We need a hybrid VTOL drone: it takes off and lands as a quadcopter and cruises on a fixed wing. It's for survey contractors and pipeline operators who map long strips of land and have no runway. Their crews are two people with a van, and they do their own small repairs. I expect to build 60 a year.

It carries our mapping camera (135 g, 46 x 64 x 37.6 mm plus a 40 mm lens, 1/4-20 tripod thread), plus a payload of up to 1.6 kg and 70 mm deep under the belly. The payload bracket has four M4 screws on a 50 mm square. Aim for 6.9 kg ready to fly with the camera but no payload. I want 20 m/s with the payload, and 45 minutes on the wing without it. Stay with 22.2 V packs, because the crews own the chargers. A flat landing at 2 m/s with full payload mustn't bend anything. It may be 2.6 m across, 1.6 m long with the rotors turning and 0.6 m high, and packed for the road it has to pass a 1.2 m van door. Changing the battery must need no tools. It flies in dry weather and full sun, 0 to 40 °C.

Keep parts and bought-in work under €4,000 each without the camera, and all tooling together under €3,000. We have an ordinary small-aircraft workshop: printers, a mill and a lathe, saws, a router, a laser, a sheet brake, an oven and a spray booth. Suppliers nearby do composites, moulding, casting, forming, extrusion, circuit boards and coatings.

## Design

**1. What it has to carry and survive**

My weight estimate is 7.9 kg with the camera, so I size for 9.5 kg with the payload, or 93 N.
- Hover: 23.3 N per rotor on average.
- Landing at 2 m/s: ½ x 9.5 x 2² = 19 J.
- Wing: 105 N on each half at 20 m/s, which is 210/93 = 2.26 g.
- Tail: 21 N.

**2. Fixed lift rotors and a separate nose propeller**

Tilting the front rotors would save a motor, but it adds two pivots that must not fail during transition. A tail-sitter would stand tall in gusts and point the camera sideways. I take four fixed rotors and one nose motor, all five of one type.

The lift motors stand at x ±353 and y ±316 mm. Their 17 inch discs lie almost wholly ahead of and behind the wing.
- At a figure of merit of 0.65, hover takes 188/0.65 = 289 W per rotor. At about 5,080 rpm that is 0.54 N m, against 0.6 continuous. But the centre of mass lies about 39 mm forward, so the front motors need 0.54 x 392/353 = 0.60 N m, which leaves no reserve. Unless a thrust stand shows a better propeller, they must be larger.
- Full thrust of 43 N at 6,900 rpm needs 470 W ideal. The motor's 0.9 N m peak gives 650 W, so the propeller must reach 0.72. That is high and needs a thrust stand.
- Each motor is canted 5° about its arm. In hover this adds 23.3 x sin 5° x 0.473 = 0.96 N m of yaw to the 0.54 N m of drag torque.

The nose propeller is 12.5 inch. A 17 inch one would cut through the front rotors' discs.

**3. A flat deck below, a spine above**

A single fuselage shell would need large moulds, which the tooling limit rules out. Instead, two 1.52 mm plates 20 mm apart form the deck. It holds the arms, battery and camera. Two 1.9 mm side plates lift a spine that puts the wing's underside at 317 mm, well over the rotors at about 182 mm.

Carbon laminate would be lighter, but it costs far more per plate. The €4,000 aim decides for laser-cut aluminium, and the mass target pays for it.

**4. The arms are the landing springs**

A sprung undercarriage would add weight and joints. Each leg stands under its motor, so the arm bends. A 7075-T6 tube of 14.287 x 1 alone has a section modulus of 130 mm³. At 5.49 N/mm it is softer and would see only 2 x √(5,490 x 9.5/4) = 228 N, but that is still 228 x 331/130 = 581 MPa, over its yield. A solid bar leaves no way for the motor leads. A much larger tube leaves no room for clamps in the 20 mm gap.

So a stock carbon tube, 12 x 8 x 300, is bonded inside.
- Stiffness at the foot is about 13.7 N/mm, so the force is 2 x √(13,700 x 9.5/4) = 360 N, and about 5% more on the front legs, which carry more of the mass.
- At the outer clamp, 360 x 331/337 = 354 MPa, against a yield of at least 455.
- Where the carbon ends, 360 x 101/130 = 280 MPa.
- The outer clamp takes 360 x 403/68 = 2.1 kN, so its screws must be tight.
- Between the clamps the deck carries those 2.1 kN as shear. Two plates with nothing between them would each bend alone, so two 3 mm webs stand beside each arm, with tabs in both plates. Lengthwise they pass on 2,130 x 60/21.5 = 5,940 N, or 743 N for each of the eight tabs in a plate. On 3 x 1.32 mm that is 188 MPa, against about 240, if all eight bear. Their slots have 0.2 mm of play and must be cut closer.

The top plate takes most of the root load and is also 7075-T6.

**5. A built-up wing that comes off**

The wing has a 2.3 m span, a 297 mm chord and about 0.67 m². At a lift coefficient of 1.2 it stalls at 13.8 m/s with the payload, which leaves room below 20 m/s. A moulded foam-core wing needs a set of moulds. I use 0.8 mm birch plywood on laser-cut ribs, spruce stringers and a tube spar, which need only a simple bending form.

Each panel slides 135 mm onto a bent joiner tube, guides its incidence pin into a block and is locked by one M4 bolt. Its electrical plug mates on the way. The joiner is 20.6 x 1.5 in 6061-T6. Outside its support block it sees 105 x 448/403 = 117 MPa, against about 240.

**6. A V-tail on a tube**

An upright fin as long as these 343 mm panels would reach 303 + 343 = 646 mm and break the height limit. At 36° the tips stop at 505 mm. The boom is 7075-T6, 17.46 x 0.7. At its pin hole, 21 x 446/102 gives 92 MPa.

**7. Four equal servo linkages**

Ailerons and ruddervators share one thin servo, hatch and straight pushrod. With a hinge-moment coefficient of 0.3, an aileron needs 0.3 x 245 x 0.0247 x 0.054 = 0.10 N m at 20 m/s. The servo gives 0.25 continuous and 0.7 peak. Travel is 20° at the ailerons and 25° at the ruddervators.

**8. The battery sets the balance**

The 16 Ah pack (355 Wh) sits sunk in the deck, as far forward as the canopy's nose allows. A foam block behind it can move ahead of it for trim. Two thumb knobs release the canopy; straps and one plug release the pack.

**9. Leads stay inside the tubes**

Motor leads run in the arms and the nose tube, servo leads in the boom and the wing. Printed bushes guard them at each arm's inner end and at the boom's front end. The board's servo supply has separately fused port and starboard branches, so one short leaves an aileron and a ruddervator.

**Making, at 60 a year**
- Laser: aluminium plates, plywood ribs and skins, laminate horns. All are cut flat from sheet without tooling; the skins are then bent round a form.
- Saw and drill jigs: arms, boom, spars, square-bar blocks.
- Mill and lathe: clamps, motor mounts, bearers, hubs, in 6061-T6.
- Filament printing: ASA where the sun reaches, PETG mostly inside. The camera cradle is PETG too and more exposed.
- Resin printing, painted against sunlight: tail panels, control surfaces, wing tips, wing centre.
- Vacuum forming: the canopy, in a simple hollow tool. Its walls lean inward for release.
- Bought: motors, controllers, propellers, servos, battery, avionics, carbon tubes.

**Assembly and service**
1. Fit posts, webs, lower clamps and chin to the bottom plate.
2. Build each arm with its doubler and bushes, draw the leads through, then fit motor and legs.
3. Lay in the arms, close the deck, plug in the motors and fit the camera in its cradle.
4. Build the spine between its side plates and bolt it on.
5. Build the tail on its boom, slide it into the slack clamps and pin it.
6. Fit the nose motor, wing, battery and canopy.
7. Check motor directions, then fit the propellers.

Wing panels and propellers come off in the field. Changing an arm means opening the deck, which is a bench job. Must your crews be able to do it themselves? Then the clamps have to open from outside.

**Check against the brief**
- Camera and payload mounting: met for the payload, whose four M4 threads lie on a 50 mm square. The cradle takes the tripod screw, but I assumed the thread's place, and the printed hood has only 0.2 mm to spare, so your camera must be tried in it.
- Payload depth of 70 mm: to be tested. The belly is at 113 mm and the arms bend about 26 mm, which leaves 17 mm before the deck's own flex.
- Lifting 1.6 kg: to be tested. 4 x 43 = 172 N against 93 N, if the propellers reach their figure. If they don't, the front motors must be larger.
- 6.9 kg: missed, at an estimated 7.9 kg. Aluminium and plywood are the reason. Taking out 1.0 kg would need at least carbon laminate plates and a lighter wing, which I'd have to cost against your €4,000: shall I, or can you accept 7.9 kg?
- 20 m/s: to be tested. It counts on 16 N from the nose propeller.
- 45 minutes: to be tested. At an assumed lift-to-drag ratio of 8, 16 m/s and 60% drive efficiency, cruise takes 77.5/8 x 16/0.6 = 258 W, plus about 17 W for electronics and servos; 250 Wh after hover and reserve gives 54 minutes.
- 22.2 V: met, with a 6S pack.
- Landing at 2 m/s: to be tested. The arms hold on paper, and so do the webs' tabs if they share the load evenly. The deck plates near the root clamps are the weak spot: without webs, and if the clamps pivot instead of gripping, I estimate yield from about 1 m/s. That is half the speed you ask for. The webs take the shear between the clamps, but the plates still bend right at the clamps' edges, which I haven't worked out, so before release the deck must pass a drop test at 2 m/s with the full payload. Boom, wing joiner and battery seat see up to 4 x 360/93 = 15.5 g, which has to be worked out first.
- Size: met. 2.30 m across (limit 2.6), 1.39 m long over the turning rotors (1.6), 0.505 m high (0.6), and 1.06 m wide with the wing off (1.2).
- Battery without tools: met, with the nose propeller turned level so that canopy and pack pass under it.
- Sun and 0 to 40 °C: to be tested, above all the resin shells and the PETG cradle, which must change to ASA if it softens.
- Cost and tooling: not costed. Aluminium sheet, the built-up wing and simple forming tools serve them. Prices, and the printers' hours for 60 a year, have to be added up before release.
- Stability: the estimated centre of mass is at 30 to 32% of the chord and the neutral point at about 37%. That margin is small and the neutral point is a guess, so test flights that start nose-heavy must confirm it before release. Every aircraft is balanced before flight, with ballast in the nose if it's tail-heavy, because the pack can't go further forward.

design.py (build123d, millimetres) builds the pieces and their assembly, and ends with product, the parts list, where each made piece names the folder of its shop programs. Its other words: bodies: what moves as one, the first standing still; joins: how the copies of a body hold; joints: a tree, each at 0 in the pose drawn; loops: pins that close a linkage; cables: drawn only; order: each copy with the way it comes from, and how far; show: about six seconds of the product at work; yearly: how many are made in a year; spec: the ratings, loads, sizes and flows of such a product; drives: what moves each axis; tools: tool points with their payload; balances: it walks, flies, swims or balances. Part 1 of 4:

FILE: design.py
"""Heliplane V2: a quadcopter deck that carries a spine with wing, nose motor and V-tail. x to the nose, y to port."""

import functools
import math

from build123d import *


# ---- stock and holes
PLATE = 1.52
SIDE_T = 1.9
BAR = 7.938
CLEAR = {2.5: 2.9, 3: 3.4, 4: 4.5}
GLUE, LEAD_IN = 0.05, 0.5
SMA_D, SMA_PITCH, SMA_HOLE, SMA_NUT_H = 6.35, 0.706, 6.5, 1.6  # SMA bulkhead socket, 1/4-36
INSERT_D, INSERT_L = 4, 4
PILOT = {2.2: 1.7, 2.9: 2.3}
DOWEL_D, DOWEL_SEAT, DOWEL_HOLE, DOWEL_SLIP, SHORT_DOWEL, LONG_DOWEL = 2, 1.98, 2.05, 2.2, 4, 6  # ISO 2338 dowels; holes: pressed, drilled, laser-cut

# ---- deck
DECK_Z, DECK_GAP = 113, 20
DECK_FLOOR = DECK_Z + PLATE
DECK_ROOF = DECK_FLOOR + DECK_GAP
DECK_TOP = DECK_ROOF + PLATE
DECK_REAR, TRAY_HALF, TRAY_END, TONGUE_END = -200, 54, 300, 356
DECK_EDGE = [(DECK_REAR, 86, 6), (-186, 98, 6), (-125, 98, 20), (-60, 107, 40), (112, 107, 10), (146, 78, 6), (158, 62, 6), (190, TRAY_HALF, 20)]
POSTS = [(-141, 55), (-45, 101), (79, 101), (139, 72), *((x, 50) for x in (132, 200, 276)), (317.5, 26)]
CRADLE_POSTS = [(-192, 77), (-114, 30)]
WEB_X, WEB_Y, WEB_TABS, WEB_TAB = (114, 303), 45.5, (121, 180, 253, 296), 8  # webs make a box beam of the battery's well
PAYLOAD_NUTS = [(52, 25), (102, 25)]  # four M4 threads for the payload's bracket
DECK_WAY = (-78.5, 1)  # grommet for the leads that end between the plates
BOARD_SIZE, BOARD_CORNER, BOARD_T, BOARD_HOLES, BOARD_LIFT = 70, 3, 1.6, 60, 10
BATTERY_PADS, NOSE_PADS, ESC_PADS, ESC_PAD_Y = (10, 6), (10, 18), (7, 15, 21.5), 29  # plus to port; plus, minus and signal
PLUG_X, PLUG_Y = -31.5, (14.3, -2.5, -15.2)  # the board's sockets for supply, camera and signals
SOCKET_X, SOCKET_BODY, SOCKET_H, SOCKET_SCREWS, SOCKET_UNDER, SOCKET_POLE, PLUG_TOP = 47, (17, 36), 16, 46, 2, 8, 40  # QS10 panel socket
SOCKET_WALL, PLUG_GRIP = 1.2, 0.04
BATTERY_X, BATTERY, PAD_T = 219, (180, 76, 65), 5  # sunk into the deck, as far forward as the canopy allows, for balance
WELL_X, WELL, BATTERY_PAD_W = 212, (196, 84), 24  # the clear opening, for packs up to 195 x 80
FILLER = (15, 70, 20)  # cut to suit the pack; behind it, or ahead of it to trim for a payload that hangs forward
LINER_T, LINER_PLAY, LINER_LAP, LINER_DEPTH, LINER_FLARE = 0.9, 0.2, 2.5, 7, 2.4  # leads the battery in and keeps it off the plate's edge
STRAP_X, STRAP_W, STRAP_T = (155, 224), 20, 1.5
ESC, ESC_AT = (48, 25, 10), (25, 55)
ESC_SOCKETS, ESC_SOCKET_W, ESC_SOCKET_DEPTH, ESC_PLUG_H = {"feed": (-13, 17), "phase": (13, 15)}, 6, 8, 5  # place and length of its two keyed sockets
LATCH_AT, LATCH, LATCH_GAP, LATCH_BARB, LATCH_PLAY = {"feed": -1, "phase": -5.4}, (3.2, 0.9, 9.5), 0.7, (0.6, 1.7), 0.1  # a pair of latches on each plug, pinched to let go
TIE, TIE_HEAD, TIE_SLOT = (3.6, 1.2), (6.4, 6.2, 4.6), (4.6, 2.2)  # cable tie 3.6
RADIO, RADIO_AT, RADIO_CAPS, RADIO_FLANGE = (66, 28, 13), (2, -84), (5, 2.5), 1
SEAM = 0.4
DIPOLE_AT = (62, -62)

# ---- arms, lift motors, legs
ARM_D, ARM_WALL = 14.287, 1
ARM_Z = DECK_FLOOR + DECK_GAP / 2
ARM_ROOT_X, ARM_START, ARM_CLAMPS, ARM_MOTOR = 37, 32, (44, 112), 447
DOUBLER_D, DOUBLER_BORE, DOUBLER_L, DOUBLER_DEPTH = 12, 8, 300, 14  # a stock carbon tube in each arm shares the bending; it begins so deep in the arm, just past the inner dowel
ARM_PORT_X, ARM_PORT_D, BUSH_BORE, BUSH_L, BUSH_LIP = -14, 9, 8, 6, 1.2  # ways for the motor leads
BUSH_NOSE_D, BUSH_TAPER = 10.4, 3  # the arm bush's nose clears the inner dowel's tip, and a taper leads its spigot in
PORT_BUSH_COLLAR, PORT_BUSH_BORE, PORT_BUSH_Z, PORT_BUSH_ROUND = (10, 1.5), 7, (2.2, 16), 0.4  # its collar, its bore, and its ends over the arm's axis
MOTOR_ROLL = 5
CLAMP_H, SLIT = 9.525, 1
ARM_CLAMP_W, ARM_CLAMP_SCREW = 28, 10.5
CLAMP_WEB_T, CLAMP_WEB_TABS, CLAMP_WEB_TAB, CLAMP_WEB_NOTCH = 3, (-25, -15, 15, 25), 6, (22, 2.5)  # webs on both sides of each arm join the plates between its clamps
MOUNT_RING, MOUNT_RING_T, MOUNT_W, MOUNT_TOP, MOUNT_DECK, MOUNT_BOTTOM = 25, 8, 23, 11, 2.5, -10.3
MOUNT_EAR_W, MOUNT_EAR, MOUNT_PINCH, MOUNT_SCREW, MOUNT_PORT = 9, -16.3, -13.2, 5, 12.5
MOUNT_L = 2 * MOUNT_RING + MOUNT_RING_T
LEG_L = (ARM_Z - (MOUNT_W / 2 + SIDE_T) * math.sin(math.radians(MOTOR_ROLL))) / math.cos(math.radians(MOTOR_ROLL))
LEG_SPACERS, LEG_SPACER_D, LEG_SPACER_TAP = (-55, -115), 4.5, 7
MOTOR_H, MOTOR_D, MOTOR_LIP, MOTOR_PCD, MOTOR_SHAFT, MOTOR_PILOT = 31, 52, 55, 25, 4, 3.5  # motor base: 4 x M3 on 25
MOTOR_BEARINGS, PILOT_BORE = (2, 19), (MOTOR_SHAFT + 0.04, MOTOR_PILOT + 1)
MOTOR_NOTCH, WINDING_Z = (9, 21, 13), 11  # the leads leave the windings through this notch in the base: from, to and width
PROP_SCREWS, DRIVER_SCREWS = 12, 14  # propeller and bell: bore 4, 2 x M3 at 12; the bell has two more at 14
HUB_D, HUB_H, HUB_COLLAR_D, HUB_COLLAR, HUB_SPIGOT = 17.5, 16, 23, (9.5, 13), 2.5
HUB_FLUTE, HUB_SEAT, HUB_TAP = 6.35, 4.5, 10  # two flutes for the screws that hold the hub to the bell
LIFT_HUB_T, PROP_CAP_D = 3, 19
LIFT_BLADE = [(8, 11, 2.6, 0), (17, 15, 2.6, 5), (32, 26, 2.8, 20), (52, 39, 2.8, 23), (74, 42, 2.6, 19), (105, 38, 2.2, 14), (140, 31, 1.8, 10), (172, 24, 1.4, 9), (200, 16, 1.1, 8), (216, 6, 0.8, 8)]  # radius, chord, thickness, twist

# ---- spine
SPINE_HALF, SPINE_TOP, SPINE_REAR, AXIS_Z = 49, 317, -234, 303
SPINE_OUT = SPINE_HALF + SIDE_T
SPINE_CLAMP_H, SPINE_CLAMP_W, SPINE_CLAMP_SCREW = 10.5, 32, 12.3
FLOOR_TOP = AXIS_Z - SPINE_CLAMP_H
FLOOR_MID, FLOOR_FRONT = FLOOR_TOP - PLATE / 2, 82
FLOOR_SCREWS = (-196, -116, -68, 2, 50)
TAB, TAB_OFF, NUT_SEAT = 4, 6.2, 3.5
BEAM_L, BEAM_SCREW, BEAM_TAB = 97, 44, 10  # a beam under each tube clamp carries its load out to the side plates
UPPER_Z = 312.5
WINDOW, WINDOW_PITCH, WINDOW_AT, SIDE_HOLES = (9, 11.5), 14, (-33, 304), (51, 301, 288.7)
LOUVRES = [(-202, 43, 12), (-168, 29, 9), (-146, 24, 7), (-129, 23, 6), (-116, 22, 5), (-106, 20, 4)]  # rear end, length, slant
LOUVRE_TOP, LOUVRE_PITCH, LOUVRE_H = 285, 9.3, 5.5
NOTCHES = [(-142, -131), (-120, -90), (-72, -60), (-54, -45), (-39, -27), (-22, -12), (-8, 5)]
BULKHEAD_X, BULKHEAD_Z, BULKHEAD_SPAN = -84, 166, (146, 206)
FEET_X, FOOT_L, FOOT_SIDE, FOOT_DOWN = (-98, 92), 40, 15, 5
BEARERS_X, BEARER_L, BEARER_H, BEARER_SCREW, BEARER_WINDOW, BEARER_RELIEF, BEARER_NOTCH = (46, -112), 38, 9, 14, (26, 46), (54, 3.5), (19, 10)
WING_BOLT, BEARER_TAP = (5, 31), 9
ROOF_FRONT, CORNER_X, CORNER_L, CORNER_SCREW = -170, -224, 18, 4.5
CAP_REAR, CAP_NOSE, CAP_SCREWS, CAP_T = 84, 165, (89.5, 141), 3
HELIX_X, HELIX_SEAT, WHIP_AT, PUCK_AT, SWITCH_AT = 125, 19, (115, -30), (-196, 17), (-231, -33)
SEAT_X, SEAT_BASE, SEAT_TOP, SEAT_BORE, SEAT_HALF, SEAT_FLANGE, SEAT_SCREWS = (100, 146), 19.5, 17.5, 26, 25, 1.5, [(106, 22.6), (120, 22.6)]
PUCK_LEAD, SWITCH_LEAD = (PUCK_AT[0], PUCK_AT[1] + 10), (SWITCH_AT[0] + 3, SWITCH_AT[1])
PUCK_WAY, SWITCH_WAY = 14, 4  # the puck's plug passes its hole; the switch's lead slides into a slot from the rear
PILOT_UNIT, PILOT_X, NOSE_ESC_AT = (98, 44, 12), -63, (44, 22.5)
PILOT_SOCKETS, PILOT_TOP_SOCKET, PILOT_END_SOCKET, SOCKET_DEPTH, LANE = (-97, -79, -57, -44, -25), 12, 4.5, 3, 32  # a socket for each lead
FLOOR_WAYS = [*((x, y) for x in (PILOT_SOCKETS[1] - 3, sum(PILOT_SOCKETS[2:4]) / 2) for y in (LANE, -LANE)), (PILOT_SOCKETS[4], -LANE)]  # the leads from the deck come up through these grommets, plug first
KNOB_AT, CLINCH_HOLE, CLINCH_D, CLINCH_H = (-60, 159), 5.4, 7.9, 2

# ---- nose drive and boom
NOSE_D, BOOM_D, TUBE_WALL, BOOM_WALL = 15.875, 17.462, 0.9, 0.7
NOSE_TUBE, NOSE_CLAMPS = (8, 395), (14, 74)
BOOM, BOOM_CLAMPS, BOOM_PIN_HOLE = (-692, -138), (-222, -146), 3.1  # the pin goes through the rear clamp
SLEEVE_D, SLEEVE_L = 4, 16.9  # a sleeve across the boom's bore keeps the pin off the servo leads
BOOM_CONE, BOOM_TIP, BOOM_WAY = 7, 11.6, 9.4  # the cone lifts the slack clamps as the boom goes in
YOKE_T, YOKE_W, YOKE_BODY, YOKE_EAR, YOKE_SCREW, NOSE_SPACER = 6.5, 36.6, (11.6, 12.5), 4.5, 15.5, 15
DRIVER_D, DRIVER_H, DRIVER_STUD, DRIVER_SEAT, NOSE_HUB_T = 22, 8, 20, 4.5, 8
WASHER_D, WASHER_T, SPINNER_D, SPINNER_L, SPINNER_TAP = 20, 4, 12.5, 18, 9.5
SPINNER_BORE, SPINNER_TIP, SPINNER_CROSS, SPINNER_CROSS_D, SPINNER_ARC, SPINNER_SHANK = 11, 1.2, 14, 2.5, 22, 4
NOSE_BLADE = [(7, 11, 5, 12), (17, 17, 5, 24), (30, 28, 4.5, 38), (51, 36, 3.6, 36), (79, 36, 3, 27), (111, 31, 2.3, 20), (139, 23, 1.6, 16), (153, 16, 1.1, 15), (159, 9, 0.8, 14)]

# ---- canopy: control rows of its surface (z, nose x, crown half width, half width, x of the widest place, half width at the rear)
CANOPY_NET = [(111, 355, 42, 97, 150, 56.6), (205, 353, 44, 91, 125, 54.9), (263, 224, 42, 67, 70, 53.9), (285, 106, 34, 54.5, 20, 53.5)]
CANOPY_T, CANOPY_RIM, CANOPY_TOP, CANOPY_FLARE, CANOPY_BACK = 1, DECK_FLOOR + 0.5, 279, -48, -160
LIP_X, LIP_HALF, LIP_DEPTH, LIP_PLAY = (323, 346), 14, 19, 0.3  # the top plate's lip, on which the canopy's nose slides home
CATCH_WALL, CATCH_BOND, CATCH_FUNNEL = 4, 0.2, (5, 2.5)
FORK_X, FORK_HALF, FORK_T, FORK_FUNNEL, FORK_LEAN = (-12, 9), 9, 3.2, (7, 3), 1
CANOPY_TRIM = [(150, CANOPY_RIM), (147, 138, 7), (-74.5, 138), (-74.5, 227, 80), (-140, 275.5), (-138, CANOPY_TOP)]
GROMMETS = {8: (1, 4.2, 10.5, 1.8), 18: (1.5, 14, 23, 2), 20: (1.5, 15, 25, 2)}  # hole: panel, bore, flange diameter, flange thickness
CANOPY_GROMMET, FLOOR_GROMMET, DECK_GROMMET = GROMMETS
GROMMET_PLAY, KNOB_SQUEEZE = 0.2, 0.8

# ---- wing
WING_TE, WING_FLAT, SPAN, DIHEDRAL = -169, 240, 2300, 0.85
WING_ARCS = [(330, 6), (55, 14), (10.8, 125), (42, 22), (265, 13), (325, 7), (1180, 6.6)]  # radius, angle: forward, round the nose and aft; the nose is as tight as plywood is rolled
WING_LAND, SKIN_T = 1, 0.8
CENTRE_HALF, CENTRE_NOTCH, TIP_L, TIP_RISE, TIP_PLUG = 55, 99, 75, 6, 8
PANEL_L = SPAN / 2 - CENTRE_HALF - TIP_L
RIB_T, ROOT_RIBS, RIBS, SHORT_RIBS, FRAME_L = 3, (1.5, 19.5), (135, 245, 375, 520, 981), (636, 766, 874), 1010
STRINGER, TOP_STRINGERS, LOW_STRINGERS = (3, 4), (102, 76, 46, 16, -14, -50), (70, 12, -38)  # they keep the skin from buckling
SPAR_AT, SPAR_D, SPAR_WALL, SPAR_L = (31, 19), 22.225, 0.7, SHORT_RIBS[0] + RIB_T / 2
JOINER_D, JOINER_WALL, JOINER_LEG, JOINER_R = 20.637, 1.5, 190, 600
JOINER_BLOCK_T, JOINER_BORE, JOINER_RING, JOINER_FOOT, JOINER_SEAT = 9.53, 20.9, 14.5, (27, 60), 17
PIN_OFF, PIN_BLOCK, PIN_BORE = 4.5, (19.05, 16, 12.7), 8  # the rear wing bolt passes beside the pin's axis, through its groove
PIN_FLOAT = 0.6  # the pin's bore is a slot, so much longer fore and aft: the pin sets the incidence and the joiner alone the place
PIN_AT, PIN_D, PIN_OUT, PIN_SHANK, PIN_GROOVE, PIN_CONE = (BEARERS_X[1] + WING_BOLT[0] - PIN_OFF, 6.8), 7.9, 32, (7, 21), (3.8, 4.3), (4, 3)  # diameters and lengths
WING_LEAD, WING_PLUG, WING_TONGUE = (-77, 11.5), (17, 8, 8), (14, 5.5, 5)  # MPX plug and socket, which meet as the panel slides home
WING_FLOAT, WING_EAR, WING_EAR_PLAY = 0.8, (2.5, 1.5), 0.15  # the socket floats so far each way, held by two ears between the centre and a keeper
KEEPER, KEEPER_NOTCH = (27, 11, 2), (12, 8)
AILERON_HINGE, AILERON_R, AILERON_CUT, REAR_SPAR, HALF_LAP = (-115, 7.4), 7.3, -110.7, (-105.5, -102.5), 8.5
AILERON_MID = (RIBS[-2] + RIBS[-1]) / 2
AILERON_ROOM = RIBS[-1] - RIBS[-2] - RIB_T
HORN_T, HORN_SLOT, AILERON_PLAY, RUDDER_PLAY = 2, 2.15, 1.5, 0.5  # play at each end, for the resin's growth in the sun
LUG_R, LUG_W, LUG_L, LUG_PLAY = 3, 5, 21, 0.3  # the aileron's middle hinge
HORN_DOWELS, HORN_DOWEL_L, HORN_POST, HORN_TAB = ((-10, -1.2), (-28, -3.4)), 10, (3.4, 5), (-14, -4, 2)
AILERON_HALF = (AILERON_ROOM - HORN_T) / 2 - AILERON_PLAY
WIRE_D, WIRE_SEAT, WIRE_BORE, WIRE_FIT = 2, 2.1, 2.3, 2.03  # hinge wires and clevis pins run in reamed holes
BEARING_D, BEARING_L, BEARING_SEAT = 3, 4, 4.3  # brass hinge bush and the depth of its seat
SHELL, TIP_SHELL = 0.6, 0.7
AILERON_WIRE = AILERON_ROOM + 2 * RIB_T + 6

# ---- servo, hatch and pushrod, the same in wing and tail
SERVO_BOX, SERVO_AXIS, SERVO_ARM = ((-7, 23), (-32, -2), 10), 6, 12
HATCH, HATCH_T, HATCH_SCREWS = ((-15, 36), (-35, 10)), 1, ((-11, -30), (31, 5))
PUSHROD_L, ROD_D, ROD_L = 32, 2, 18  # between the pins; half a turn of a clevis trims the surface by 0.85 degrees
CLEVIS_W, CLEVIS_SLOT, CLEVIS_THROAT, CLEVIS_NECK, CLEVIS_L, CLEVIS_THREAD = 5, 2.1, 4.5, 5.5, 10.5, 1.6  # M2 clevis, from its pin
BLISTER, BLISTER_WALL = [(HATCH[0][0], 5.2, 10.4), (8, 5.2, 10.4), (15, 4.8, 8.8), (22, 3.7, 5), (27, 2, 1.4)], 0.9  # x, half width, depth
SERVO_SOCKET, SERVO_PLUG, SERVO_PLUG_OUT, SERVO_SOCKET_X, SERVO_LEAD_Y = (4, 14, 10), (2.6, 14, 7.9), 5, 30, -6.5  # three-pin servo connector, on edge beside the servo

# ---- tail
TAIL_ANGLE, TAIL_TE, TAIL_CHORD, TAIL_THICK = 36, -807.5, (183, 176), 0.1
TAIL_ROOT, TAIL_STRAIGHT, TAIL_TIP = 12, 280, 63
TAIL_HINGE, RUDDER_R, RUDDER_SPAN, TAIL_SERVO, TAIL_HATCH_Z, TAIL_HATCH_TILT = -766.5, 4.6, (30, 314), 90, -7.1, 3.2
TAIL_SPARS, TAIL_SPAR_D, TAIL_SPAR, TAIL_RIBS, TAIL_LEAD_X, TAIL_LEAD_D = (-668, -677), 6.35, (-9.2, 182), (112, 178, 250), -704, 9.6
TAIL_WIRE, TAIL_RIB_T, TAIL_SPAR_WALL = (18, 336), 0.8, 0.7
FAIRING = [(-615, 10, 293, 313), (-660, 10.5, 288.5, 313.3), (-695, 10.8, 286.2, 313.5), (-750, 10.5, 283, 313.5), (-793, 9, 281.5, 313.5)]  # x, half width, bottom, top
FAIRING_END = [(-803, 7.7, 286.5, 313.3), (-812, 5.7, 292, 312.7), (-818.5, 3.4, 296.3, 311.5), (-821, 1.2, 300, 309)]
FAIRING_WALL = 0.7

# ---- camera cradle and chin
CRADLE_X, CRADLE_HALF, CRADLE_H, HOOD_FRONT, HOOD_HALF, HOOD_H, CRADLE_WALL, CRADLE_EAR = (DECK_REAR, -121), 69, 25, -150, 48, 39, 1.2, 2
CRADLE_CHEEK, CRADLE_PANEL, CRADLE_SHOULDER, CRADLE_VENT = (19, 13), (13, 3.5, 23), (12, 4), (16, 5.5)  # the slanted front corners, their sunk panels, the blend up to the hood, and the vents, which a plug passes
CAMERA, CAMERA_X, LENS_D = (46, 64, HOOD_H - CRADLE_WALL - 0.2), -175, 40
TRIPOD_D, TRIPOD_PITCH, TRIPOD_L, TRIPOD_Z, TRIPOD_WALL = 6.35, 1.27, 9.5, 12, (4, 14)  # tripod thread 1/4-20
RANGER, RANGER_SCREWS = (22, 56, 48), (37, 150)
RECEIVER, RECEIVER_X, RECEIVER_SEAM = (41, 17, 18), -161.5, -5
CHIN_HALF, CHIN_SCREWS, CHIN_HANGERS, PITOT_Z, PITOT, PITOT_D, PITOT_TIP = 9, ((257, 102), (293, 102)), (252, 303), 94, (285, 345), 3, (2, 12)
PITOT_FOOT, PITOT_BORES, STATIC_X, STATIC_D = (5, 8, 4), (1, 1.5, 2.3), 325, 0.5  # the block that carries its barbs; the inner tube's bore and outside, the outer tube's bore; four static holes
BARB_D, BARB_L, BARB_RIDGE, BARB_BORE, BARB_Y = 2, 7, 2.4, 1.2, 2.25  # for silicone hose 1.5 x 3
CHIN = [(236, DECK_Z), (327, DECK_Z), (297, 85, 90), (256, 84, 1), (253, 98, 25)]
AIRSPEED, AIRSPEED_X, AIRSPEED_PORT, HOSE_WAY = (20, 16, 9), 102, (5.5, 2.5), (267.5, 18)  # its ports in y and height; place and size of the window for the hoses

UP = (Align.CENTER, Align.CENTER, Align.MIN)
DOWN = (Align.CENTER, Align.CENTER, Align.MAX)
SIDES = (1, -1)
CUT = Mode.SUBTRACT


# ---------------------------------------------------------------- sketches
def outline(corners):
    """A face through corners (x, y) or (x, y, radius)."""
    ends = []
    for before, corner, after in zip([corners[-1], *corners], corners, [*corners[1:], corners[0]]):
        here = Vector(*corner[:2])
        back, on = (Vector(*before[:2]) - here).normalized(), (Vector(*after[:2]) - here).normalized()
        half, radius = math.radians(back.get_angle(on)) / 2, corner[2] if len(corner) > 2 else 0
        reach = radius / math.tan(half)
        ends.append((here + back * reach, here + (back + on).normalized() * (radius / math.sin(half) - radius), here + on * reach, radius))
    edges = []
    for (start, middle, end, radius), following in zip(ends, [*ends[1:], ends[0]]):
        edges += [Edge.make_three_point_arc(start, middle, end)] if radius else []
        edges.append(Edge.make_line(end, following[0]))
    face = Face(Wire(edges))
    return face if face.normal_at().Z > 0 else -face


def both_sides(half):
    """The corners of one side and those of its mirror image in y."""
    return [*half, *((c[0], -c[1], *c[2:]) for c in reversed(half))]


def paired(points):
    return [(x, side * y) for x, y in points for side in SIDES]


def aim(at, way):
    """The place of a screw or nut whose z points along way."""
    return Location(Plane(origin=at, z_dir=way))


def span_box(x, y, z):
    return Solid.make_box(x[1] - x[0], y[1] - y[0], z[1] - z[0], Plane((x[0], y[0], z[0])))


def rod(d, start, end):
    way = Vector(end) - Vector(start)
    return Solid.make_cylinder(d / 2, way.length, Plane(origin=start, z_dir=way))


def mirrored(piece):
    with BuildPart() as part:
        add(mirror(piece, about=Plane.XZ, mode=Mode.PRIVATE))
    return part.part


# ---------------------------------------------------------------- frames
ALONG = Location(Plane(origin=(0, 0, 0), x_dir=(0, 1, 0), z_dir=(1, 0, 0)))  # z along a tube, y up
CORNERS = [(1, 1), (1, -1), (-1, 1), (-1, -1)]
ARMS = [Pos(fore * ARM_ROOT_X, 0, ARM_Z) * Rot(0, 0, math.degrees(math.atan2(side, fore))) for fore, side in CORNERS]
HANDS = [fore * side for fore, side in CORNERS]
MOUNTS = [arm * Pos(ARM_MOTOR, 0, 0) * Rot(hand * MOTOR_ROLL, 0, 0) for arm, hand in zip(ARMS, HANDS)]
NOSE = Pos(NOSE_TUBE[1] + NOSE_SPACER, 0, AXIS_Z) * ALONG
MOTORS = [*(mount * Pos(0, 0, MOUNT_TOP) for mount in MOUNTS), NOSE]
MOTOR_HOLES = [(a * MOTOR_PCD / math.sqrt(8), b * MOTOR_PCD / math.sqrt(8)) for a, b in CORNERS]
ROOT_CLAMPS = [arm * Pos(at, 0, 0) * ALONG for arm in ARMS for at in ARM_CLAMPS]
CLAMP_WEBS = [arm * Pos(sum(ARM_CLAMPS) / 2, side * ARM_CLAMP_SCREW, 0) for arm in ARMS for side in SIDES]
WINGS = [Pos(0, side * CENTRE_HALF, SPINE_TOP) * Rot(side * DIHEDRAL, 0, 0) for side in SIDES]
TAILS = [Pos(0, 0, AXIS_Z) * Rot(side * TAIL_ANGLE, 0, 0) for side in SIDES]
WING_BAY = Pos(AILERON_HINGE[0] + PUSHROD_L, AILERON_MID, 0)
HORN_Z = SERVO_AXIS - SERVO_ARM
TAIL_BAY = Pos(TAIL_HINGE + PUSHROD_L - HORN_Z * math.sin(math.radians(TAIL_HATCH_TILT)), TAIL_SERVO, TAIL_HATCH_Z) * Rot(0, TAIL_HATCH_TILT, 0)
TAIL_HORN_Z = (TAIL_BAY * Pos(0, 0, HORN_Z)).position.Z
LIP_Z = DECK_ROOF + PLATE / 2
BEAMS = (*BOOM_CLAMPS, *NOSE_CLAMPS)
BEAM_TABS = (*BOOM_CLAMPS, NOSE_CLAMPS[1])  # the third beam lies at a floor screw's tabs
BOARD_POSTS = [(a * BOARD_HOLES / 2, b * BOARD_HOLES / 2) for a, b in CORNERS]
FEET = [(x, side * (SPINE_HALF - BAR / 2)) for x in FEET_X for side in SIDES]
UPPER_SCREWS = [CORNER_X - CORNER_SCREW, *(x + way * BEARER_SCREW for x in BEARERS_X for way in SIDES), *CAP_SCREWS]
BELL_HOLES = [(PROP_SCREWS / 2, 0), (-PROP_SCREWS / 2, 0), (0, DRIVER_SCREWS / 2), (0, -DRIVER_SCREWS / 2)]
PROP_HOLES = [(0, side * PROP_SCREWS / 2) for side in SIDES]
ESC_PLACES = [(a * ESC_AT[0], b * ESC_AT[1]) for a, b in CORNERS]
CLAMP_SCREWS = [(clamp * Pos(side * ARM_CLAMP_SCREW, 0, 0)).position for side in (-1, 1) for clamp in ROOT_CLAMPS]  # from above, then from below


# ---------------------------------------------------------------- deck
def web_slots():
    return [*(Pos(x, side * WEB_Y) * Face.make_rect(WEB_TAB + 0.2, PLATE + 0.2) for x in WEB_TABS for side in SIDES),
            *(Pos(0, 0, -ARM_Z) * web * Pos(x, 0) * Face.make_rect(CLAMP_WEB_TAB + 0.2, CLAMP_WEB_T + 0.2) for web in CLAMP_WEBS for x in CLAMP_WEB_TABS)]


def tie_slots(places):
    return [Pos(x, y + side * (ESC[1] + TIE[1]) / 2) * Face.make_rect(*TIE_SLOT) for x, y in places for side in SIDES]


def well_plan(out=0.0):
    return outline([(a * (WELL[0] / 2 + out), b * (WELL[1] / 2 + out), 1 + out) for a, b in ((1, 1), (-1, 1), (-1, -1), (1, -1))])


def make_bottom_plate():
    with BuildPart() as part:
        with BuildSketch():
            add(outline(both_sides([*DECK_EDGE, (TRAY_END, TRAY_HALF, 60), (TONGUE_END, 34, 6)])))
            with Locations(*paired(POSTS + CRADLE_POSTS), *((p.X, p.Y) for p in CLAMP_SCREWS[len(ROOT_CLAMPS):]), *((x, 0) for x in CHIN_HANGERS)):
                Circle(CLEAR[3] / 2, mode=CUT)
            with Locations(*paired(PAYLOAD_NUTS)):
                Circle(CLINCH_HOLE / 2, mode=CUT)
            with Locations(*((clamp.position.X, clamp.position.Y) for clamp in ROOT_CLAMPS)):
                Circle(DOWEL_SLIP / 2, mode=CUT)
            with Locations((CAMERA_X, 0)):
                Circle(LENS_D / 2 + 1, mode=CUT)
            with Locations(DIPOLE_AT):
                Circle(SMA_HOLE / 2, mode=CUT)
            with Locations((HOSE_WAY[0], 0)):
                RectangleRounded(HOSE_WAY[1], HOSE_WAY[1], 3, mode=CUT)
            with Locations(*paired([(TONGUE_END - 9, 20)])):
                SlotOverall(16, 6, rotation=90, mode=CUT)
            add(web_slots(), mode=CUT)
            with Locations(*paired([(x, (BATTERY[1] + STRAP_T) / 2 + 0.5) for x in STRAP_X])):
                RectangleRounded(STRAP_W + 2, 2 * STRAP_T + 0.6, 0.9, mode=CUT)
            for x, y, length, width in ((0, 0, 84, 44), (0, 68, 98, 46), (0, -68, 98, 46), (-114, 0, 64, 44), (202, 0, 66, 22), (-172, 46, 40, 36), (-172, -46, 40, 36), (-158, 80, 46, 21), (-158, -80, 46, 21)):
                with Locations((x, y)):
                    RectangleRounded(length, width, 10, mode=CUT)
        extrude(amount=PLATE)
    return part.part


def make_top_plate():
    (root, tip), half = LIP_X, LIP_HALF
    with BuildPart() as part:
        with BuildSketch():
            add(outline(both_sides([*DECK_EDGE, (TRAY_END + 8, TRAY_HALF, 8), (root, 42, 6), (root, half, 4), (tip, half, 3)])))
            with Locations(*paired(POSTS + CRADLE_POSTS), *((p.X, p.Y) for p in CLAMP_SCREWS[:len(ROOT_CLAMPS)]), *BOARD_POSTS,
                           *((x + way * FOOT_DOWN, y) for x, y in FEET for way in SIDES), *paired([(SOCKET_X, SOCKET_SCREWS / 2)])):
                Circle(CLEAR[3] / 2, mode=CUT)
            with Locations((CAMERA_X, 0)):
                Circle(LENS_D / 2 + 0.3, mode=CUT)
            with Locations(DECK_WAY):
                Circle((DECK_GROMMET + GROMMET_PLAY) / 2, mode=CUT)
            with Locations((SOCKET_X, 0)):
                Rectangle(SOCKET_BODY[0] + 0.4, SOCKET_BODY[1] + 0.4, mode=CUT)
            add(Pos(WELL_X, 0) * well_plan(LINER_T + LINER_PLAY), mode=CUT)
            add(web_slots() + tie_slots(ESC_PLACES), mode=CUT)
            for x, y, length, width in ((0, 0, 50, 72), (-122, 0, 50, 40), (-170, 50, 40, 28), (-170, -50, 40, 28), (-52, 0, 22, 50)):
                with Locations((x, y)):
                    RectangleRounded(length, width, 8, mode=CUT)
        extrude(amount=PLATE)
    return part.part


def make_well_web():
    """x as on the aircraft, y up from the bottom plate; its tabs lie in both plates."""
    with BuildPart() as part:
        with BuildSketch():
            with Locations((sum(WEB_X) / 2, DECK_GAP / 2)):
                Rectangle(WEB_X[1] - WEB_X[0], DECK_GAP)
                with GridLocations(33, 0, 5, 1):
                    SlotOverall(24, 10, mode=CUT)
            with Locations(*((x, DECK_GAP / 2) for x in WEB_TABS)):
                for way in SIDES:
                    with Locations((0, way * DECK_GAP / 2)):
                        Rectangle(WEB_TAB, 2 * PLATE - 0.4)
        extrude(amount=PLATE / 2, both=True)
    return part.part


def make_clamp_web():
    """x along the arm, y up from the arm's axis; its tabs lie in both plates. The notch clears the foot screws' heads, and a second one lets it go in either way up."""
    long, deep = CLAMP_WEB_NOTCH
    with BuildPart() as part:
        with BuildSketch():
            Rectangle(ARM_CLAMPS[1] - ARM_CLAMPS[0] - BAR - 0.4, DECK_GAP)
            with Locations(*((0, way * DECK_GAP / 2) for way in SIDES)):
                RectangleRounded(long, 2 * deep, 2, mode=CUT)
            with Locations(*((x, way * DECK_GAP / 2) for x in CLAMP_WEB_TABS for way in SIDES)):
                Rectangle(CLAMP_WEB_TAB, 2 * PLATE - 0.4)
        extrude(amount=CLAMP_WEB_T / 2, both=True)
    return part.part


def make_well_liner():
    """Its flange lies on z = 0."""
    edge = LINER_T + LINER_PLAY
    with BuildPart() as part:
        extrude(well_plan(edge + LINER_LAP), amount=LINER_T + LINER_FLARE)
        extrude(well_plan(LINER_T), amount=-LINER_DEPTH)
        extrude(well_plan(), amount=LINER_DEPTH, both=True, mode=CUT)
        loft([Pos(0, 0, LINER_T) * well_plan(), Pos(0, 0, LINER_T + LINER_FLARE) * well_plan(LINER_FLARE)], mode=CUT)
        with Locations(*((x - WELL_X, y, 0) for x, y in FEET[2:])):
            Box(FOOT_L + 1, BAR + 1, BAR, align=UP, mode=CUT)  # room for the front foot blocks
    return part.part


def clamp_half(bore, width, height, holes, lead_in=0.0):
    """Half of a split tube clamp: the tube along z, its back at y = height, holes (x, d)."""
    with BuildPart() as part:
        with BuildSketch():
            with Locations((0, height - CLAMP_H / 2)):
                Rectangle(width, CLAMP_H)
            Circle(bore / 2, mode=CUT)
        extrude(amount=BAR / 2, both=True)
        if lead_in:
            with Locations((0, 0, BAR / 2)):
                Cone(bore / 2, bore / 2 + lead_in, lead_in, align=DOWN, mode=CUT)
        for x, d in holes:
            add(rod(d, (x, 0, 0), (x, height, 0)), mode=CUT)
    return part.part


ARM_CLAMP_HOLES = [(-ARM_CLAMP_SCREW, CLEAR[3]), (0, DOWEL_SEAT), (ARM_CLAMP_SCREW, 3)]
NOSE_CLAMP_HOLES, BOOM_CLAMP_HOLES = ([(-SPINE_CLAMP_SCREW, CLEAR[3]), (0, d), (SPINE_CLAMP_SCREW, CLEAR[3])] for d in (DOWEL_SEAT, BOOM_PIN_HOLE))


def make_arm_clamp():
    """Its outboard edge is broken, so that it doesn't notch the arm."""
    return clamp_half(ARM_D, ARM_CLAMP_W, DECK_GAP / 2, ARM_CLAMP_HOLES, LEAD_IN)


def make_boom_clamp():
    return clamp_half(BOOM_D, SPINE_CLAMP_W, SPINE_CLAMP_H, BOOM_CLAMP_HOLES, LEAD_IN)


def make_nose_clamp():
    return clamp_half(NOSE_D, SPINE_CLAMP_W, SPINE_CLAMP_H, NOSE_CLAMP_HOLES)


def tube(d, wall, start, end, holes=()):
    """A tube along x, with holes (d, from, to)."""
    with BuildPart() as part:
        with BuildSketch(Plane.YZ.offset(start)):
            Circle(d / 2)
            Circle(d / 2 - wall, mode=CUT)
        extrude(amount=end - start)
        for hole in holes:
            add(rod(*hole), mode=CUT)
    return part.part


def dowel_hole(d, x, angle):
    """A hole through one wall of a tube along x, at an angle from y toward z."""
    out = Vector(0, 1, 0).rotate(Axis.X, angle)
    return DOWEL_HOLE, Vector(x, 0, 0) + out * d / 2, Vector(x, 0, 0) + out * d / 4


ARM_HOLES = [(ARM_PORT_D, (ARM_PORT_X, 0, ARM_D / 2), (ARM_PORT_X, 0, ARM_D / 10)), dowel_hole(ARM_D, ARM_CLAMPS[0] - ARM_MOTOR, -90),
             *(dowel_hole(ARM_D, -MOUNT_RING, angle) for angle in (MOTOR_ROLL, 180 - MOTOR_ROLL))]


def make_arm():
    """The origin lies under the motor. One dowel sets its reach and roll in the inner clamp, another the motor's cant to either side."""
    return tube(ARM_D, ARM_WALL, ARM_START - ARM_MOTOR, MOUNT_L / 2, ARM_HOLES)


def make_arm_doubler():
    """Its edges are broken, to lead it into the arm and to spare the leads in its bore."""
    with BuildPart() as part:
        Cylinder(DOUBLER_D / 2, DOUBLER_L, align=UP)
        Hole(DOUBLER_BORE / 2)
        chamfer(part.edges().filter_by(GeomType.CIRCLE), LEAD_IN)
    return part.part


def make_arm_bush():
    """Guards the leads at the arm's inner end, which is z = 0; its nose pushes the doubler to its depth."""
    spigot, nose = ARM_D / 2 - ARM_WALL - 0.1, BUSH_NOSE_D / 2
    with BuildPart() as part:
        Cylinder(ARM_D / 2, BUSH_LIP, align=DOWN)
        Cylinder(spigot, BUSH_L, align=UP)
        Cylinder(nose, DOUBLER_DEPTH, align=UP)
        with Locations((0, 0, BUSH_L)):
            Cone(spigot, nose, BUSH_TAPER, align=UP)
        Hole(BUSH_BORE / 2)
    return part.part


def make_port_bush():
    """Lines the way of the motor's leads through its base, the mount's deck and the arm's wall. Its collar lies on the arm, whose axis is z = 0."""
    (low, high), (collar, thick), r = PORT_BUSH_Z, PORT_BUSH_COLLAR, ARM_PORT_D / 2 - 0.1
    with BuildPart() as part:
        add(rod(2 * r, (0, 0, low), (0, 0, high)))
        with Locations((0, 0, ARM_D / 2)):
            Cylinder(collar / 2, thick, align=UP)
        with Locations((0, 0, ARM_D / 2 + thick)):
            Cone(collar / 2, r, thick, align=UP)
        Hole(PORT_BUSH_BORE / 2)
        fillet(part.edges().filter_by(GeomType.CIRCLE).group_by(SortBy.RADIUS)[0], PORT_BUSH_ROUND)
    return part.part


def mount_side():
    inner, deck = MOUNT_RING - MOUNT_RING_T / 2, MOUNT_TOP - MOUNT_DECK
    half = [(MOUNT_L / 2, MOUNT_TOP, 1), (MOUNT_L / 2, MOUNT_EAR, 1), (inner, MOUNT_EAR, 1), (inner, deck, 4.2)]
    return outline([*half, *((-c[0], *c[1:]) for c in reversed(half))])


def make_motor_mount():
    with BuildPart() as part:
        with BuildSketch(Plane.XZ):
            add(mount_side())
        extrude(amount=MOUNT_W / 2, both=True)
        for ear in ((MOUNT_EAR_W / 2, MOUNT_W), (-MOUNT_W, -MOUNT_EAR_W / 2)):
            add(span_box((-MOUNT_L, MOUNT_L), ear, (MOUNT_EAR, MOUNT_BOTTOM)), mode=CUT)
        add(rod(ARM_D, (-MOUNT_L, 0, 0), (MOUNT_L, 0, 0)), mode=CUT)
        with Locations(aim((-MOUNT_L / 2, 0, 0), (1, 0, 0))):
            Cone(ARM_D / 2 + LEAD_IN, ARM_D / 2, LEAD_IN, align=UP, mode=CUT)
        add(span_box((-MOUNT_L, MOUNT_L), (-SLIT / 2, SLIT / 2), (MOUNT_EAR, 0)), mode=CUT)
        for x in (-MOUNT_RING, MOUNT_RING):
            for z in (-MOUNT_SCREW, MOUNT_SCREW):
                add(rod(2.5, (x, -MOUNT_W, z), (x, MOUNT_W, z)), mode=CUT)
            add(rod(2.5, (x, -MOUNT_W, MOUNT_PINCH), (x, 0, MOUNT_PINCH)), mode=CUT)
            add(rod(CLEAR[2.5], (x, 0, MOUNT_PINCH), (x, MOUNT_W, MOUNT_PINCH)), mode=CUT)
        add(rod(DOWEL_SEAT, (-MOUNT_RING, -MOUNT_W, 0), (-MOUNT_RING, MOUNT_W, 0)), mode=CUT)  # under the leg plates
        with Locations(*((x, y, MOUNT_TOP) for x, y in MOTOR_HOLES)):
            Hole(1.6, MOUNT_DECK)
        with Locations((ARM_PORT_X, 0, MOUNT_TOP)):
            Hole(MOUNT_PORT / 2, 2 * MOUNT_DECK)
    return part.part


def make_leg_plate():
    """x along the arm, y up from the arm's axis."""
    half = [(17, 10.5, 1.5), (29.5, 10.5, 4), (29.5, -8, 4), (14.5, -16, 18), (12.3, -62, 300), (5, -LEG_L, 3)]
    with BuildPart() as part:
        with BuildSketch():
            add(outline([(0, -7, 20), *half, *((-c[0], *c[1:]) for c in reversed(half))]))
            add(outline([(-2.6, -15, 2.2), (2.6, -15, 2.2), (6.2, -50.5, 3), (-6.2, -50.5, 3)]), mode=CUT)
            add(outline([(-6, -59.5, 3), (6, -59.5, 3), (2.4, -108, 2), (-2.4, -108, 2)]), mode=CUT)
            with GridLocations(2 * MOUNT_RING, 2 * MOUNT_SCREW, 2, 2):
                Circle(CLEAR[2.5] / 2, mode=CUT)
            with Locations(*((0, y) for y in LEG_SPACERS)):
                Circle(CLEAR[2.5] / 2, mode=CUT)
        extrude(amount=SIDE_T)
    return part.part


def make_leg_spacer():
    with BuildPart() as part:
        Cylinder(LEG_SPACER_D / 2, MOUNT_W, align=UP)
        add(rod(2.5, (0, 0, 0), (0, 0, LEG_SPACER_TAP)), mode=CUT)
        add(rod(2.5, (0, 0, MOUNT_W), (0, 0, MOUNT_W - LEG_SPACER_TAP)), mode=CUT)
    return part.part


def hub_profile():
    """Radius and height, from the spigot down."""
    top, (low, high), r, collar = HUB_H + HUB_SPIGOT, HUB_COLLAR, HUB_D / 2, HUB_COLLAR_D / 2
    spigot = MOTOR_SHAFT / 2 - 0.02
    return [(spigot - 0.3, top), (spigot, top - 0.3), (spigot, HUB_H), (r + 1, HUB_H), (collar, high), (collar, low + 1.5), (r, low), (r, 0)]


def make_prop_hub():
    with BuildPart() as part:
        with BuildSketch(Plane.XZ):
            add(outline([(0, HUB_H + HUB_SPIGOT), *hub_profile(), (0, 0)]))
        revolve(axis=Axis.Z)
        add(rod(PILOT_BORE[0], (0, 0, 0), (0, 0, PILOT_BORE[1])), mode=CUT)
        with BuildSketch(Plane.XY.offset(HUB_SEAT)):
            with PolarLocations(PROP_SCREWS, 2):
                SlotCenterToCenter(PROP_SCREWS, HUB_FLUTE)
        extrude(amount=HUB_H, mode=CUT)
        with Locations(*BELL_HOLES[:2]):
            Cylinder(1.6, HUB_SEAT, align=UP, mode=CUT)
        with Locations(*((x, y, HUB_H) for x, y in PROP_HOLES)):
            Hole(1.5, HUB_TAP)
    return part.part


def make_prop_cap():
    with BuildPart() as part:
        with BuildSketch():
            Circle(PROP_CAP_D / 2)
            with Locations(*PROP_HOLES):
                Circle(1.6, mode=CUT)
        extrude(amount=SIDE_T)
    return part.part

# ---------------------------------------------------------------- spine
def tab_slots(at, turn=0):
    """A screw hole between the slots for two tabs."""
    place = Pos(*at) * Rot(0, 0, turn)
    return [place * Face(Wire.make_circle(CLEAR[3] / 2)), *(place * Pos(way * TAB_OFF, 0) * Face.make_rect(TAB + 0.2, PLATE + 0.2) for way in SIDES)]


def make_side_plate():
    """x as on the aircraft, y its height."""
    under, notch = 279, 284.5
    notches = [c for x0, x1 in NOTCHES[2:] for c in ((x0, under), (x0, notch, 2.5), (x1, notch, 2.5), (x1, under))]
    edge = [(SPINE_REAR, SPINE_TOP - PLATE), (ROOF_FRONT, SPINE_TOP - PLATE), (ROOF_FRONT, SPINE_TOP), (148, SPINE_TOP, 2), (150, 299, 4), (112, 282, 3), (90, 285, 5),
            (84, 282.5, 3), (63, 282.5, 2), (60, notch, 2), (33, notch, 3),
            (FEET_X[1] + FOOT_L / 2, 147, 10), (FEET_X[1] + FOOT_L / 2, DECK_TOP), (FEET_X[1] - FOOT_L / 2, DECK_TOP), (FEET_X[1] - FOOT_L / 2, 149, 10), (10, under, 4),  # front strut
            *reversed(notches), (-84, under, 3), (-84, 262, 10), (-63, 232, 40), (-63, 174, 5), (-49, 168, 8), (-49, 149, 8), (-72, 145, 4), (-74.5, DECK_TOP),
            (-119, DECK_TOP), (-119, 162, 3), (-90, 179.5, 2), (-90, 222.5, 75), (-153, 264, 190), (SPINE_REAR, 285.5, 3)]
    with BuildPart() as part:
        with BuildSketch():
            add(outline(edge))
            for k, (x, length, slant) in enumerate(LOUVRES):
                top = LOUVRE_TOP - k * LOUVRE_PITCH
                add(outline([(x - 2, top, 1), (x + length, top, 2), (x + length + slant, top - LOUVRE_H, 0.8), (x + slant, top - LOUVRE_H, 2)]), mode=CUT)
            for x0, x1 in NOTCHES[:2]:
                add(outline([(x0, LOUVRE_TOP, 1), (x1, LOUVRE_TOP, 1), (x1, under, 1), (x0 + 5, under, 1)]), mode=CUT)
            add(outline([(-113, 158, 2), (-98, 167, 2), (-90.5, 156, 2), (-90.5, 144.5, 2), (-113, 144.5, 2)]), mode=CUT)
            add(outline([(85, 290.5, 2), (85, 296, 2), (92.5, 302.5, 2), (126, 302.5, 1), (111.5, 290.5, 3)]), mode=CUT)
            add(outline([(25, 270, 2), (33, 270, 2), (62, 216, 2), (51, 216, 2)]), mode=CUT)
            add(outline([(55, 208, 2), (67, 208, 2), (97, 153, 2), (81, 153, 2)]), mode=CUT)
            with Locations(WINDOW_AT), GridLocations(WINDOW_PITCH, 0, 6, 1):
                RectangleRounded(*WINDOW, 1, mode=CUT)
            for x in FLOOR_SCREWS:
                add(tab_slots((x, FLOOR_MID)), mode=CUT)
            add(tab_slots((BULKHEAD_X, BULKHEAD_Z), 90), mode=CUT)
            with Locations(*((x, FLOOR_MID) for x in BEAM_TABS)):
                Rectangle(BEAM_TAB + 0.2, PLATE + 0.2, mode=CUT)
            with Locations(*((x, UPPER_Z) for x in UPPER_SCREWS), *((x + way * FOOT_SIDE, DECK_TOP + BAR / 2) for x in FEET_X for way in SIDES)):
                Circle(CLEAR[3] / 2, mode=CUT)
            with Locations(*((WINDOW_AT[0] + way * SIDE_HOLES[0], SIDE_HOLES[1]) for way in SIDES)):
                Circle(1, mode=CUT)
            with Locations(*((WINDOW_AT[0] + way * SIDE_HOLES[0], SIDE_HOLES[2]) for way in SIDES)):
                SlotOverall(4, 1.8, mode=CUT)
            with Locations(KNOB_AT):
                Circle(CLINCH_HOLE / 2, mode=CUT)  # seat of an M4 clinch nut
        extrude(amount=SIDE_T)
    return part.part


def cross_plate(start, end, screws, windows, holes=(), tabs=(), slots=()):
    """A plate between the side plates, held at each screw by two tabs and a nut in a T-slot."""
    with BuildPart() as part:
        with BuildSketch():
            with Locations(((start + end) / 2, 0)):
                Rectangle(end - start, 2 * SPINE_HALF)
            for x in screws:
                with Locations(*paired([(x + way * TAB_OFF, SPINE_HALF) for way in SIDES])):
                    Rectangle(TAB, 2 * SIDE_T)
                with Locations(*paired([(x, SPINE_HALF)])):
                    Rectangle(3.2, 18, mode=CUT)
                with Locations(*paired([(x, SPINE_HALF - NUT_SEAT - 1.3)])):
                    Rectangle(5.7, 2.6, mode=CUT)
            for x in tabs:
                with Locations(*paired([(x, SPINE_HALF)])):
                    Rectangle(BEAM_TAB, 2 * SIDE_T)
            for at, d in holes:
                with Locations(at):
                    Circle(d / 2, mode=CUT)
            for slot in slots:
                add(slot, mode=CUT)
            for x, y, length, width in windows:
                with Locations((x, y)):
                    RectangleRounded(length, width, 5, mode=CUT)
        extrude(amount=PLATE / 2, both=True)
    return part.part


def make_spine_floor():
    screws = [*paired([(x, y) for x in BEAMS for y in (SPINE_CLAMP_SCREW, BEAM_SCREW)]), (BOOM_CLAMPS[0], 0)]
    holes = [*((at, CLEAR[3]) for at in screws), *(((x, 0), DOWEL_SLIP) for x in NOSE_CLAMPS), *((at, FLOOR_GROMMET + GROMMET_PLAY) for at in FLOOR_WAYS)]
    windows = [(-184, 0, 60, 66), (-127, 0, 22, 64), (-2, 0, 14, 64), (44, -16, 42, 40)]
    return cross_plate(SPINE_REAR + 2, FLOOR_FRONT, FLOOR_SCREWS, windows, holes, BEAM_TABS, tie_slots([NOSE_ESC_AT]))


def make_bulkhead():
    """x is the height on the aircraft."""
    return cross_plate(*BULKHEAD_SPAN, [BULKHEAD_Z], [(sum(BULKHEAD_SPAN) / 2, y, 44, 31) for y in (-19, 19)])


def make_spine_roof():
    with BuildPart() as part:
        with BuildSketch():
            add(outline(both_sides([(SPINE_REAR, SPINE_OUT, 1), (ROOF_FRONT - 0.2, SPINE_OUT, 1)])))
            with Locations(*paired([(CORNER_X + CORNER_SCREW, SPINE_HALF - BAR / 2), (BOOM_CLAMPS[0], SPINE_CLAMP_SCREW)])):
                Circle(CLEAR[3] / 2, mode=CUT)
            with Locations((BOOM_CLAMPS[0], 0)):
                Circle(3.25, mode=CUT)  # the boom's pin comes out through it
            with Locations(PUCK_LEAD):
                Circle(PUCK_WAY / 2, mode=CUT)
            with Locations((SPINE_REAR, SWITCH_LEAD[1])):
                SlotCenterToCenter(2 * (SWITCH_LEAD[0] - SPINE_REAR), SWITCH_WAY, mode=CUT)
        extrude(amount=PLATE)
    return part.part


def tapped_block(length, threads):
    """A length of square bar along x, with M3 threads (at, along) right through."""
    with BuildPart() as part:
        Box(length, BAR, BAR)
        for at, way in threads:
            add(rod(3, Vector(at) - Vector(way) * BAR, Vector(at) + Vector(way) * BAR), mode=CUT)
    return part.part


FOOT_HOLES = [*(((way * FOOT_SIDE, 0, 0), (0, 1, 0)) for way in SIDES), *(((way * FOOT_DOWN, 0, 0), (0, 0, 1)) for way in SIDES)]
BEAM_HOLES = [((x, 0, 0), (0, 0, 1)) for x in (-BEAM_SCREW, -SPINE_CLAMP_SCREW, 0, SPINE_CLAMP_SCREW, BEAM_SCREW)]
CORNER_Z = SPINE_TOP - PLATE - BAR / 2
CORNER_HOLES = [((-CORNER_SCREW, 0, UPPER_Z - CORNER_Z), (0, 1, 0)), ((CORNER_SCREW, 0, 0), (0, 0, 1))]


def make_foot_block():
    return tapped_block(FOOT_L, FOOT_HOLES)


def make_floor_beam():
    return tapped_block(BEAM_L, BEAM_HOLES)


def make_corner_block():
    return tapped_block(CORNER_L, CORNER_HOLES)


def bearer_plan():
    half, floor = BEARER_NOTCH[0] / 2, SPINE_HALF - BEARER_NOTCH[1]
    return outline(both_sides([(-BEARER_L / 2, SPINE_HALF, 1), (-half, SPINE_HALF, 1), (-half, floor, 5), (half, floor, 5), (half, SPINE_HALF, 1), (BEARER_L / 2, SPINE_HALF, 1)]))


def bearer_window():
    return outline(both_sides([(-BEARER_WINDOW[0] / 2, BEARER_WINDOW[1] / 2, 5), (BEARER_WINDOW[0] / 2, BEARER_WINDOW[1] / 2, 5)]))


def make_wing_bearer():
    """Its top, on which the wing lies, is z = 0."""
    with BuildPart() as part:
        extrude(bearer_plan(), amount=-BEARER_H)
        extrude(bearer_window(), amount=-BEARER_H, mode=CUT)
        with Locations((0, 0, -BEARER_H)):
            Box(BEARER_L, *BEARER_RELIEF, align=UP, mode=CUT)
        with Locations(*paired([WING_BOLT])):
            Hole(2)
        for x, y in paired([(-BEARER_SCREW, SPINE_HALF), (BEARER_SCREW, SPINE_HALF)]):
            add(rod(3, (x, y, UPPER_Z - SPINE_TOP), (x, y - math.copysign(BEARER_TAP, y), UPPER_Z - SPINE_TOP)), mode=CUT)
    return part.part


def make_nose_cap():
    half, rail, top = SPINE_HALF, 8, SPINE_TOP
    with BuildPart() as part:
        with BuildSketch(Plane.XZ):
            add(outline([(CAP_REAR, top), (157, top, 20), (CAP_NOSE + 1.5, 312, 2.5), (143, 295.5), (135, 295.5), (135, 307.5), (CAP_REAR, 307.5)]))
        extrude(amount=half, both=True)
        with BuildSketch(Plane.XY.offset(290)):
            add(outline(both_sides([(CAP_REAR, half), (CAP_NOSE, half, 14)])))
        extrude(amount=30, mode=Mode.INTERSECT)
        add(span_box((CAP_REAR, 140), (rail - half, half - rail), (290, top - CAP_T)), mode=CUT)
        add(rod(SEAT_BORE, (HELIX_X, 0, 300), (HELIX_X, 0, top)), mode=CUT)
        with Locations(*((x, y, top) for x, y in paired(SEAT_SCREWS))):
            Cylinder(2.3, 2 * CAP_T, align=DOWN)
            Hole(PILOT[2.2] / 2)
        add(rod(NOSE_D + 0.4, (CAP_REAR, 0, AXIS_Z), (CAP_NOSE, 0, AXIS_Z)), mode=CUT)
        with Locations((*WHIP_AT, top)):
            Hole(SMA_HOLE / 2 + 0.1, CAP_T)
        for x, y in paired([(x, half) for x in CAP_SCREWS]):
            add(rod(INSERT_D, (x, y, UPPER_Z), (x, y - math.copysign(INSERT_L + 2.5, y), UPPER_Z)), mode=CUT)
    return part.part


def make_antenna_seat():
    """x as on the aircraft; its flange lies on z = 0."""
    rear, front = SEAT_X
    with BuildPart() as part:
        with BuildSketch():
            add(outline(both_sides([(rear, SEAT_HALF, 3), (front - 17, SEAT_HALF, 10), (front, 10, 8)])))
            with Locations(*paired(SEAT_SCREWS)):
                Circle(1.2, mode=CUT)
        extrude(amount=SEAT_FLANGE)
        for z, x, length, width in ((SEAT_FLANGE, (rear + front) / 2, (front - rear) / 2 - 0.5, SEAT_BASE), (HELIX_SEAT, HELIX_X, SEAT_TOP + 0.5, SEAT_TOP)):
            with BuildSketch(Plane.XY.offset(z)), Locations((x, 0)):
                Ellipse(length, width)
        loft()
        with Locations((HELIX_X, 0, 0)):
            Cylinder(SEAT_BORE / 2, HELIX_SEAT - CAP_T, align=UP, mode=CUT)
            Hole(SMA_HOLE / 2 + 0.1)
    return part.part


YOKE_X = NOSE_TUBE[1] - YOKE_T / 2
NOSE_TUBE_HOLES = [dowel_hole(NOSE_D, x, angle) for x, angle in ((NOSE_CLAMPS[0], 90), (YOKE_X, 0), (YOKE_X, 180))]


def make_nose_tube():
    """Dowels in the rear clamp and in both halves of the yoke take the propeller's pull and torque."""
    return tube(NOSE_D, TUBE_WALL, *NOSE_TUBE, NOSE_TUBE_HOLES)


def tail_way(side):
    return Vector(0, side * math.cos(math.radians(TAIL_ANGLE)), math.sin(math.radians(TAIL_ANGLE)))


BOOM_HOLES = [(SLEEVE_D + 2 * GLUE, (BOOM_CLAMPS[0], 0, BOOM_D / 2), (BOOM_CLAMPS[0], 0, -BOOM_D / 2)),
              *((TAIL_SPAR_D + 0.05, Vector(x, 0, 0) + tail_way(side) * BOOM_D / 2, Vector(x, 0, 0) - tail_way(side) * BOOM_D / 2) for x, side in zip(TAIL_SPARS, SIDES))]


def make_boom():
    return tube(BOOM_D, BOOM_WALL, *BOOM, BOOM_HOLES)


def make_pin_sleeve():
    """Bonded into both of the boom's walls before the servo leads are drawn in; its ends lie just under the boom's outside."""
    return tube(SLEEVE_D, (SLEEVE_D - BOOM_PIN_HOLE) / 2, -SLEEVE_L / 2, SLEEVE_L / 2)


def make_boom_bush():
    """Leads the boom into its clamps and guards the servo leads; the boom's end is z = 0."""
    with BuildPart() as part:
        Cone(BOOM_D / 2 - 0.1, BOOM_TIP / 2, BOOM_CONE, align=UP)
        Cylinder(BOOM_D / 2 - BOOM_WALL - 0.1, BUSH_L, align=DOWN)
        Hole(BOOM_WAY / 2)
    return part.part


def yoke_plan():
    (wide, high), end = YOKE_BODY, YOKE_W / 2
    half = [(end, SLIT / 2), (end, YOKE_EAR, 0.5), (wide, YOKE_EAR, 1.65), (wide, high, 3)]
    return outline([*half, *((-c[0], *c[1:]) for c in reversed(half))]) - Face(Wire.make_circle(NOSE_D / 2))


def make_motor_yoke():
    """Half of the clamp that carries the nose motor."""
    with BuildPart() as part:
        extrude(yoke_plan(), amount=YOKE_T / 2, both=True)
        with Locations(*((x, y) for x, y in MOTOR_HOLES if y > 0)):
            Hole(CLEAR[3] / 2)
        for x, d in ((-YOKE_SCREW, CLEAR[2.5]), (0, DOWEL_SEAT), (YOKE_SCREW, 2.5)):
            add(rod(d, (x, 0, 0), (x, YOKE_BODY[1], 0)), mode=CUT)
    return part.part


def driver_profile():
    top, neck = DRIVER_H + DRIVER_STUD, DRIVER_H + NOSE_HUB_T
    return [(2.3, top), (3, top - 0.7), (3, neck + 2), (2.3, neck + 2), (2.3, neck), (2.98, neck), (2.98, DRIVER_H), (DRIVER_D / 2 - 0.5, DRIVER_H), (DRIVER_D / 2, DRIVER_H - 0.5), (DRIVER_D / 2, 0)]


def make_prop_driver():
    with BuildPart() as part:
        with BuildSketch(Plane.XZ):
            add(outline([(0, DRIVER_H + DRIVER_STUD), *driver_profile(), (0, 0)]))
        revolve(axis=Axis.Z)
        add(rod(PILOT_BORE[0], (0, 0, 0), (0, 0, PILOT_BORE[1])), mode=CUT)
        with Locations(*((x, y, DRIVER_H) for x, y in BELL_HOLES[2:])):
            CounterBoreHole(1.6, 2.9, DRIVER_H - DRIVER_SEAT, DRIVER_H)
    return part.part


def washer_profile():
    return [(WASHER_D / 2 - 2.5, WASHER_T), (WASHER_D / 2, 1.5), (WASHER_D / 2, 0)]


def make_prop_washer():
    with BuildPart() as part:
        with BuildSketch(Plane.XZ):
            add(outline([(3.1, WASHER_T), *washer_profile(), (3.1, 0)]))
        revolve(axis=Axis.Z)
    return part.part
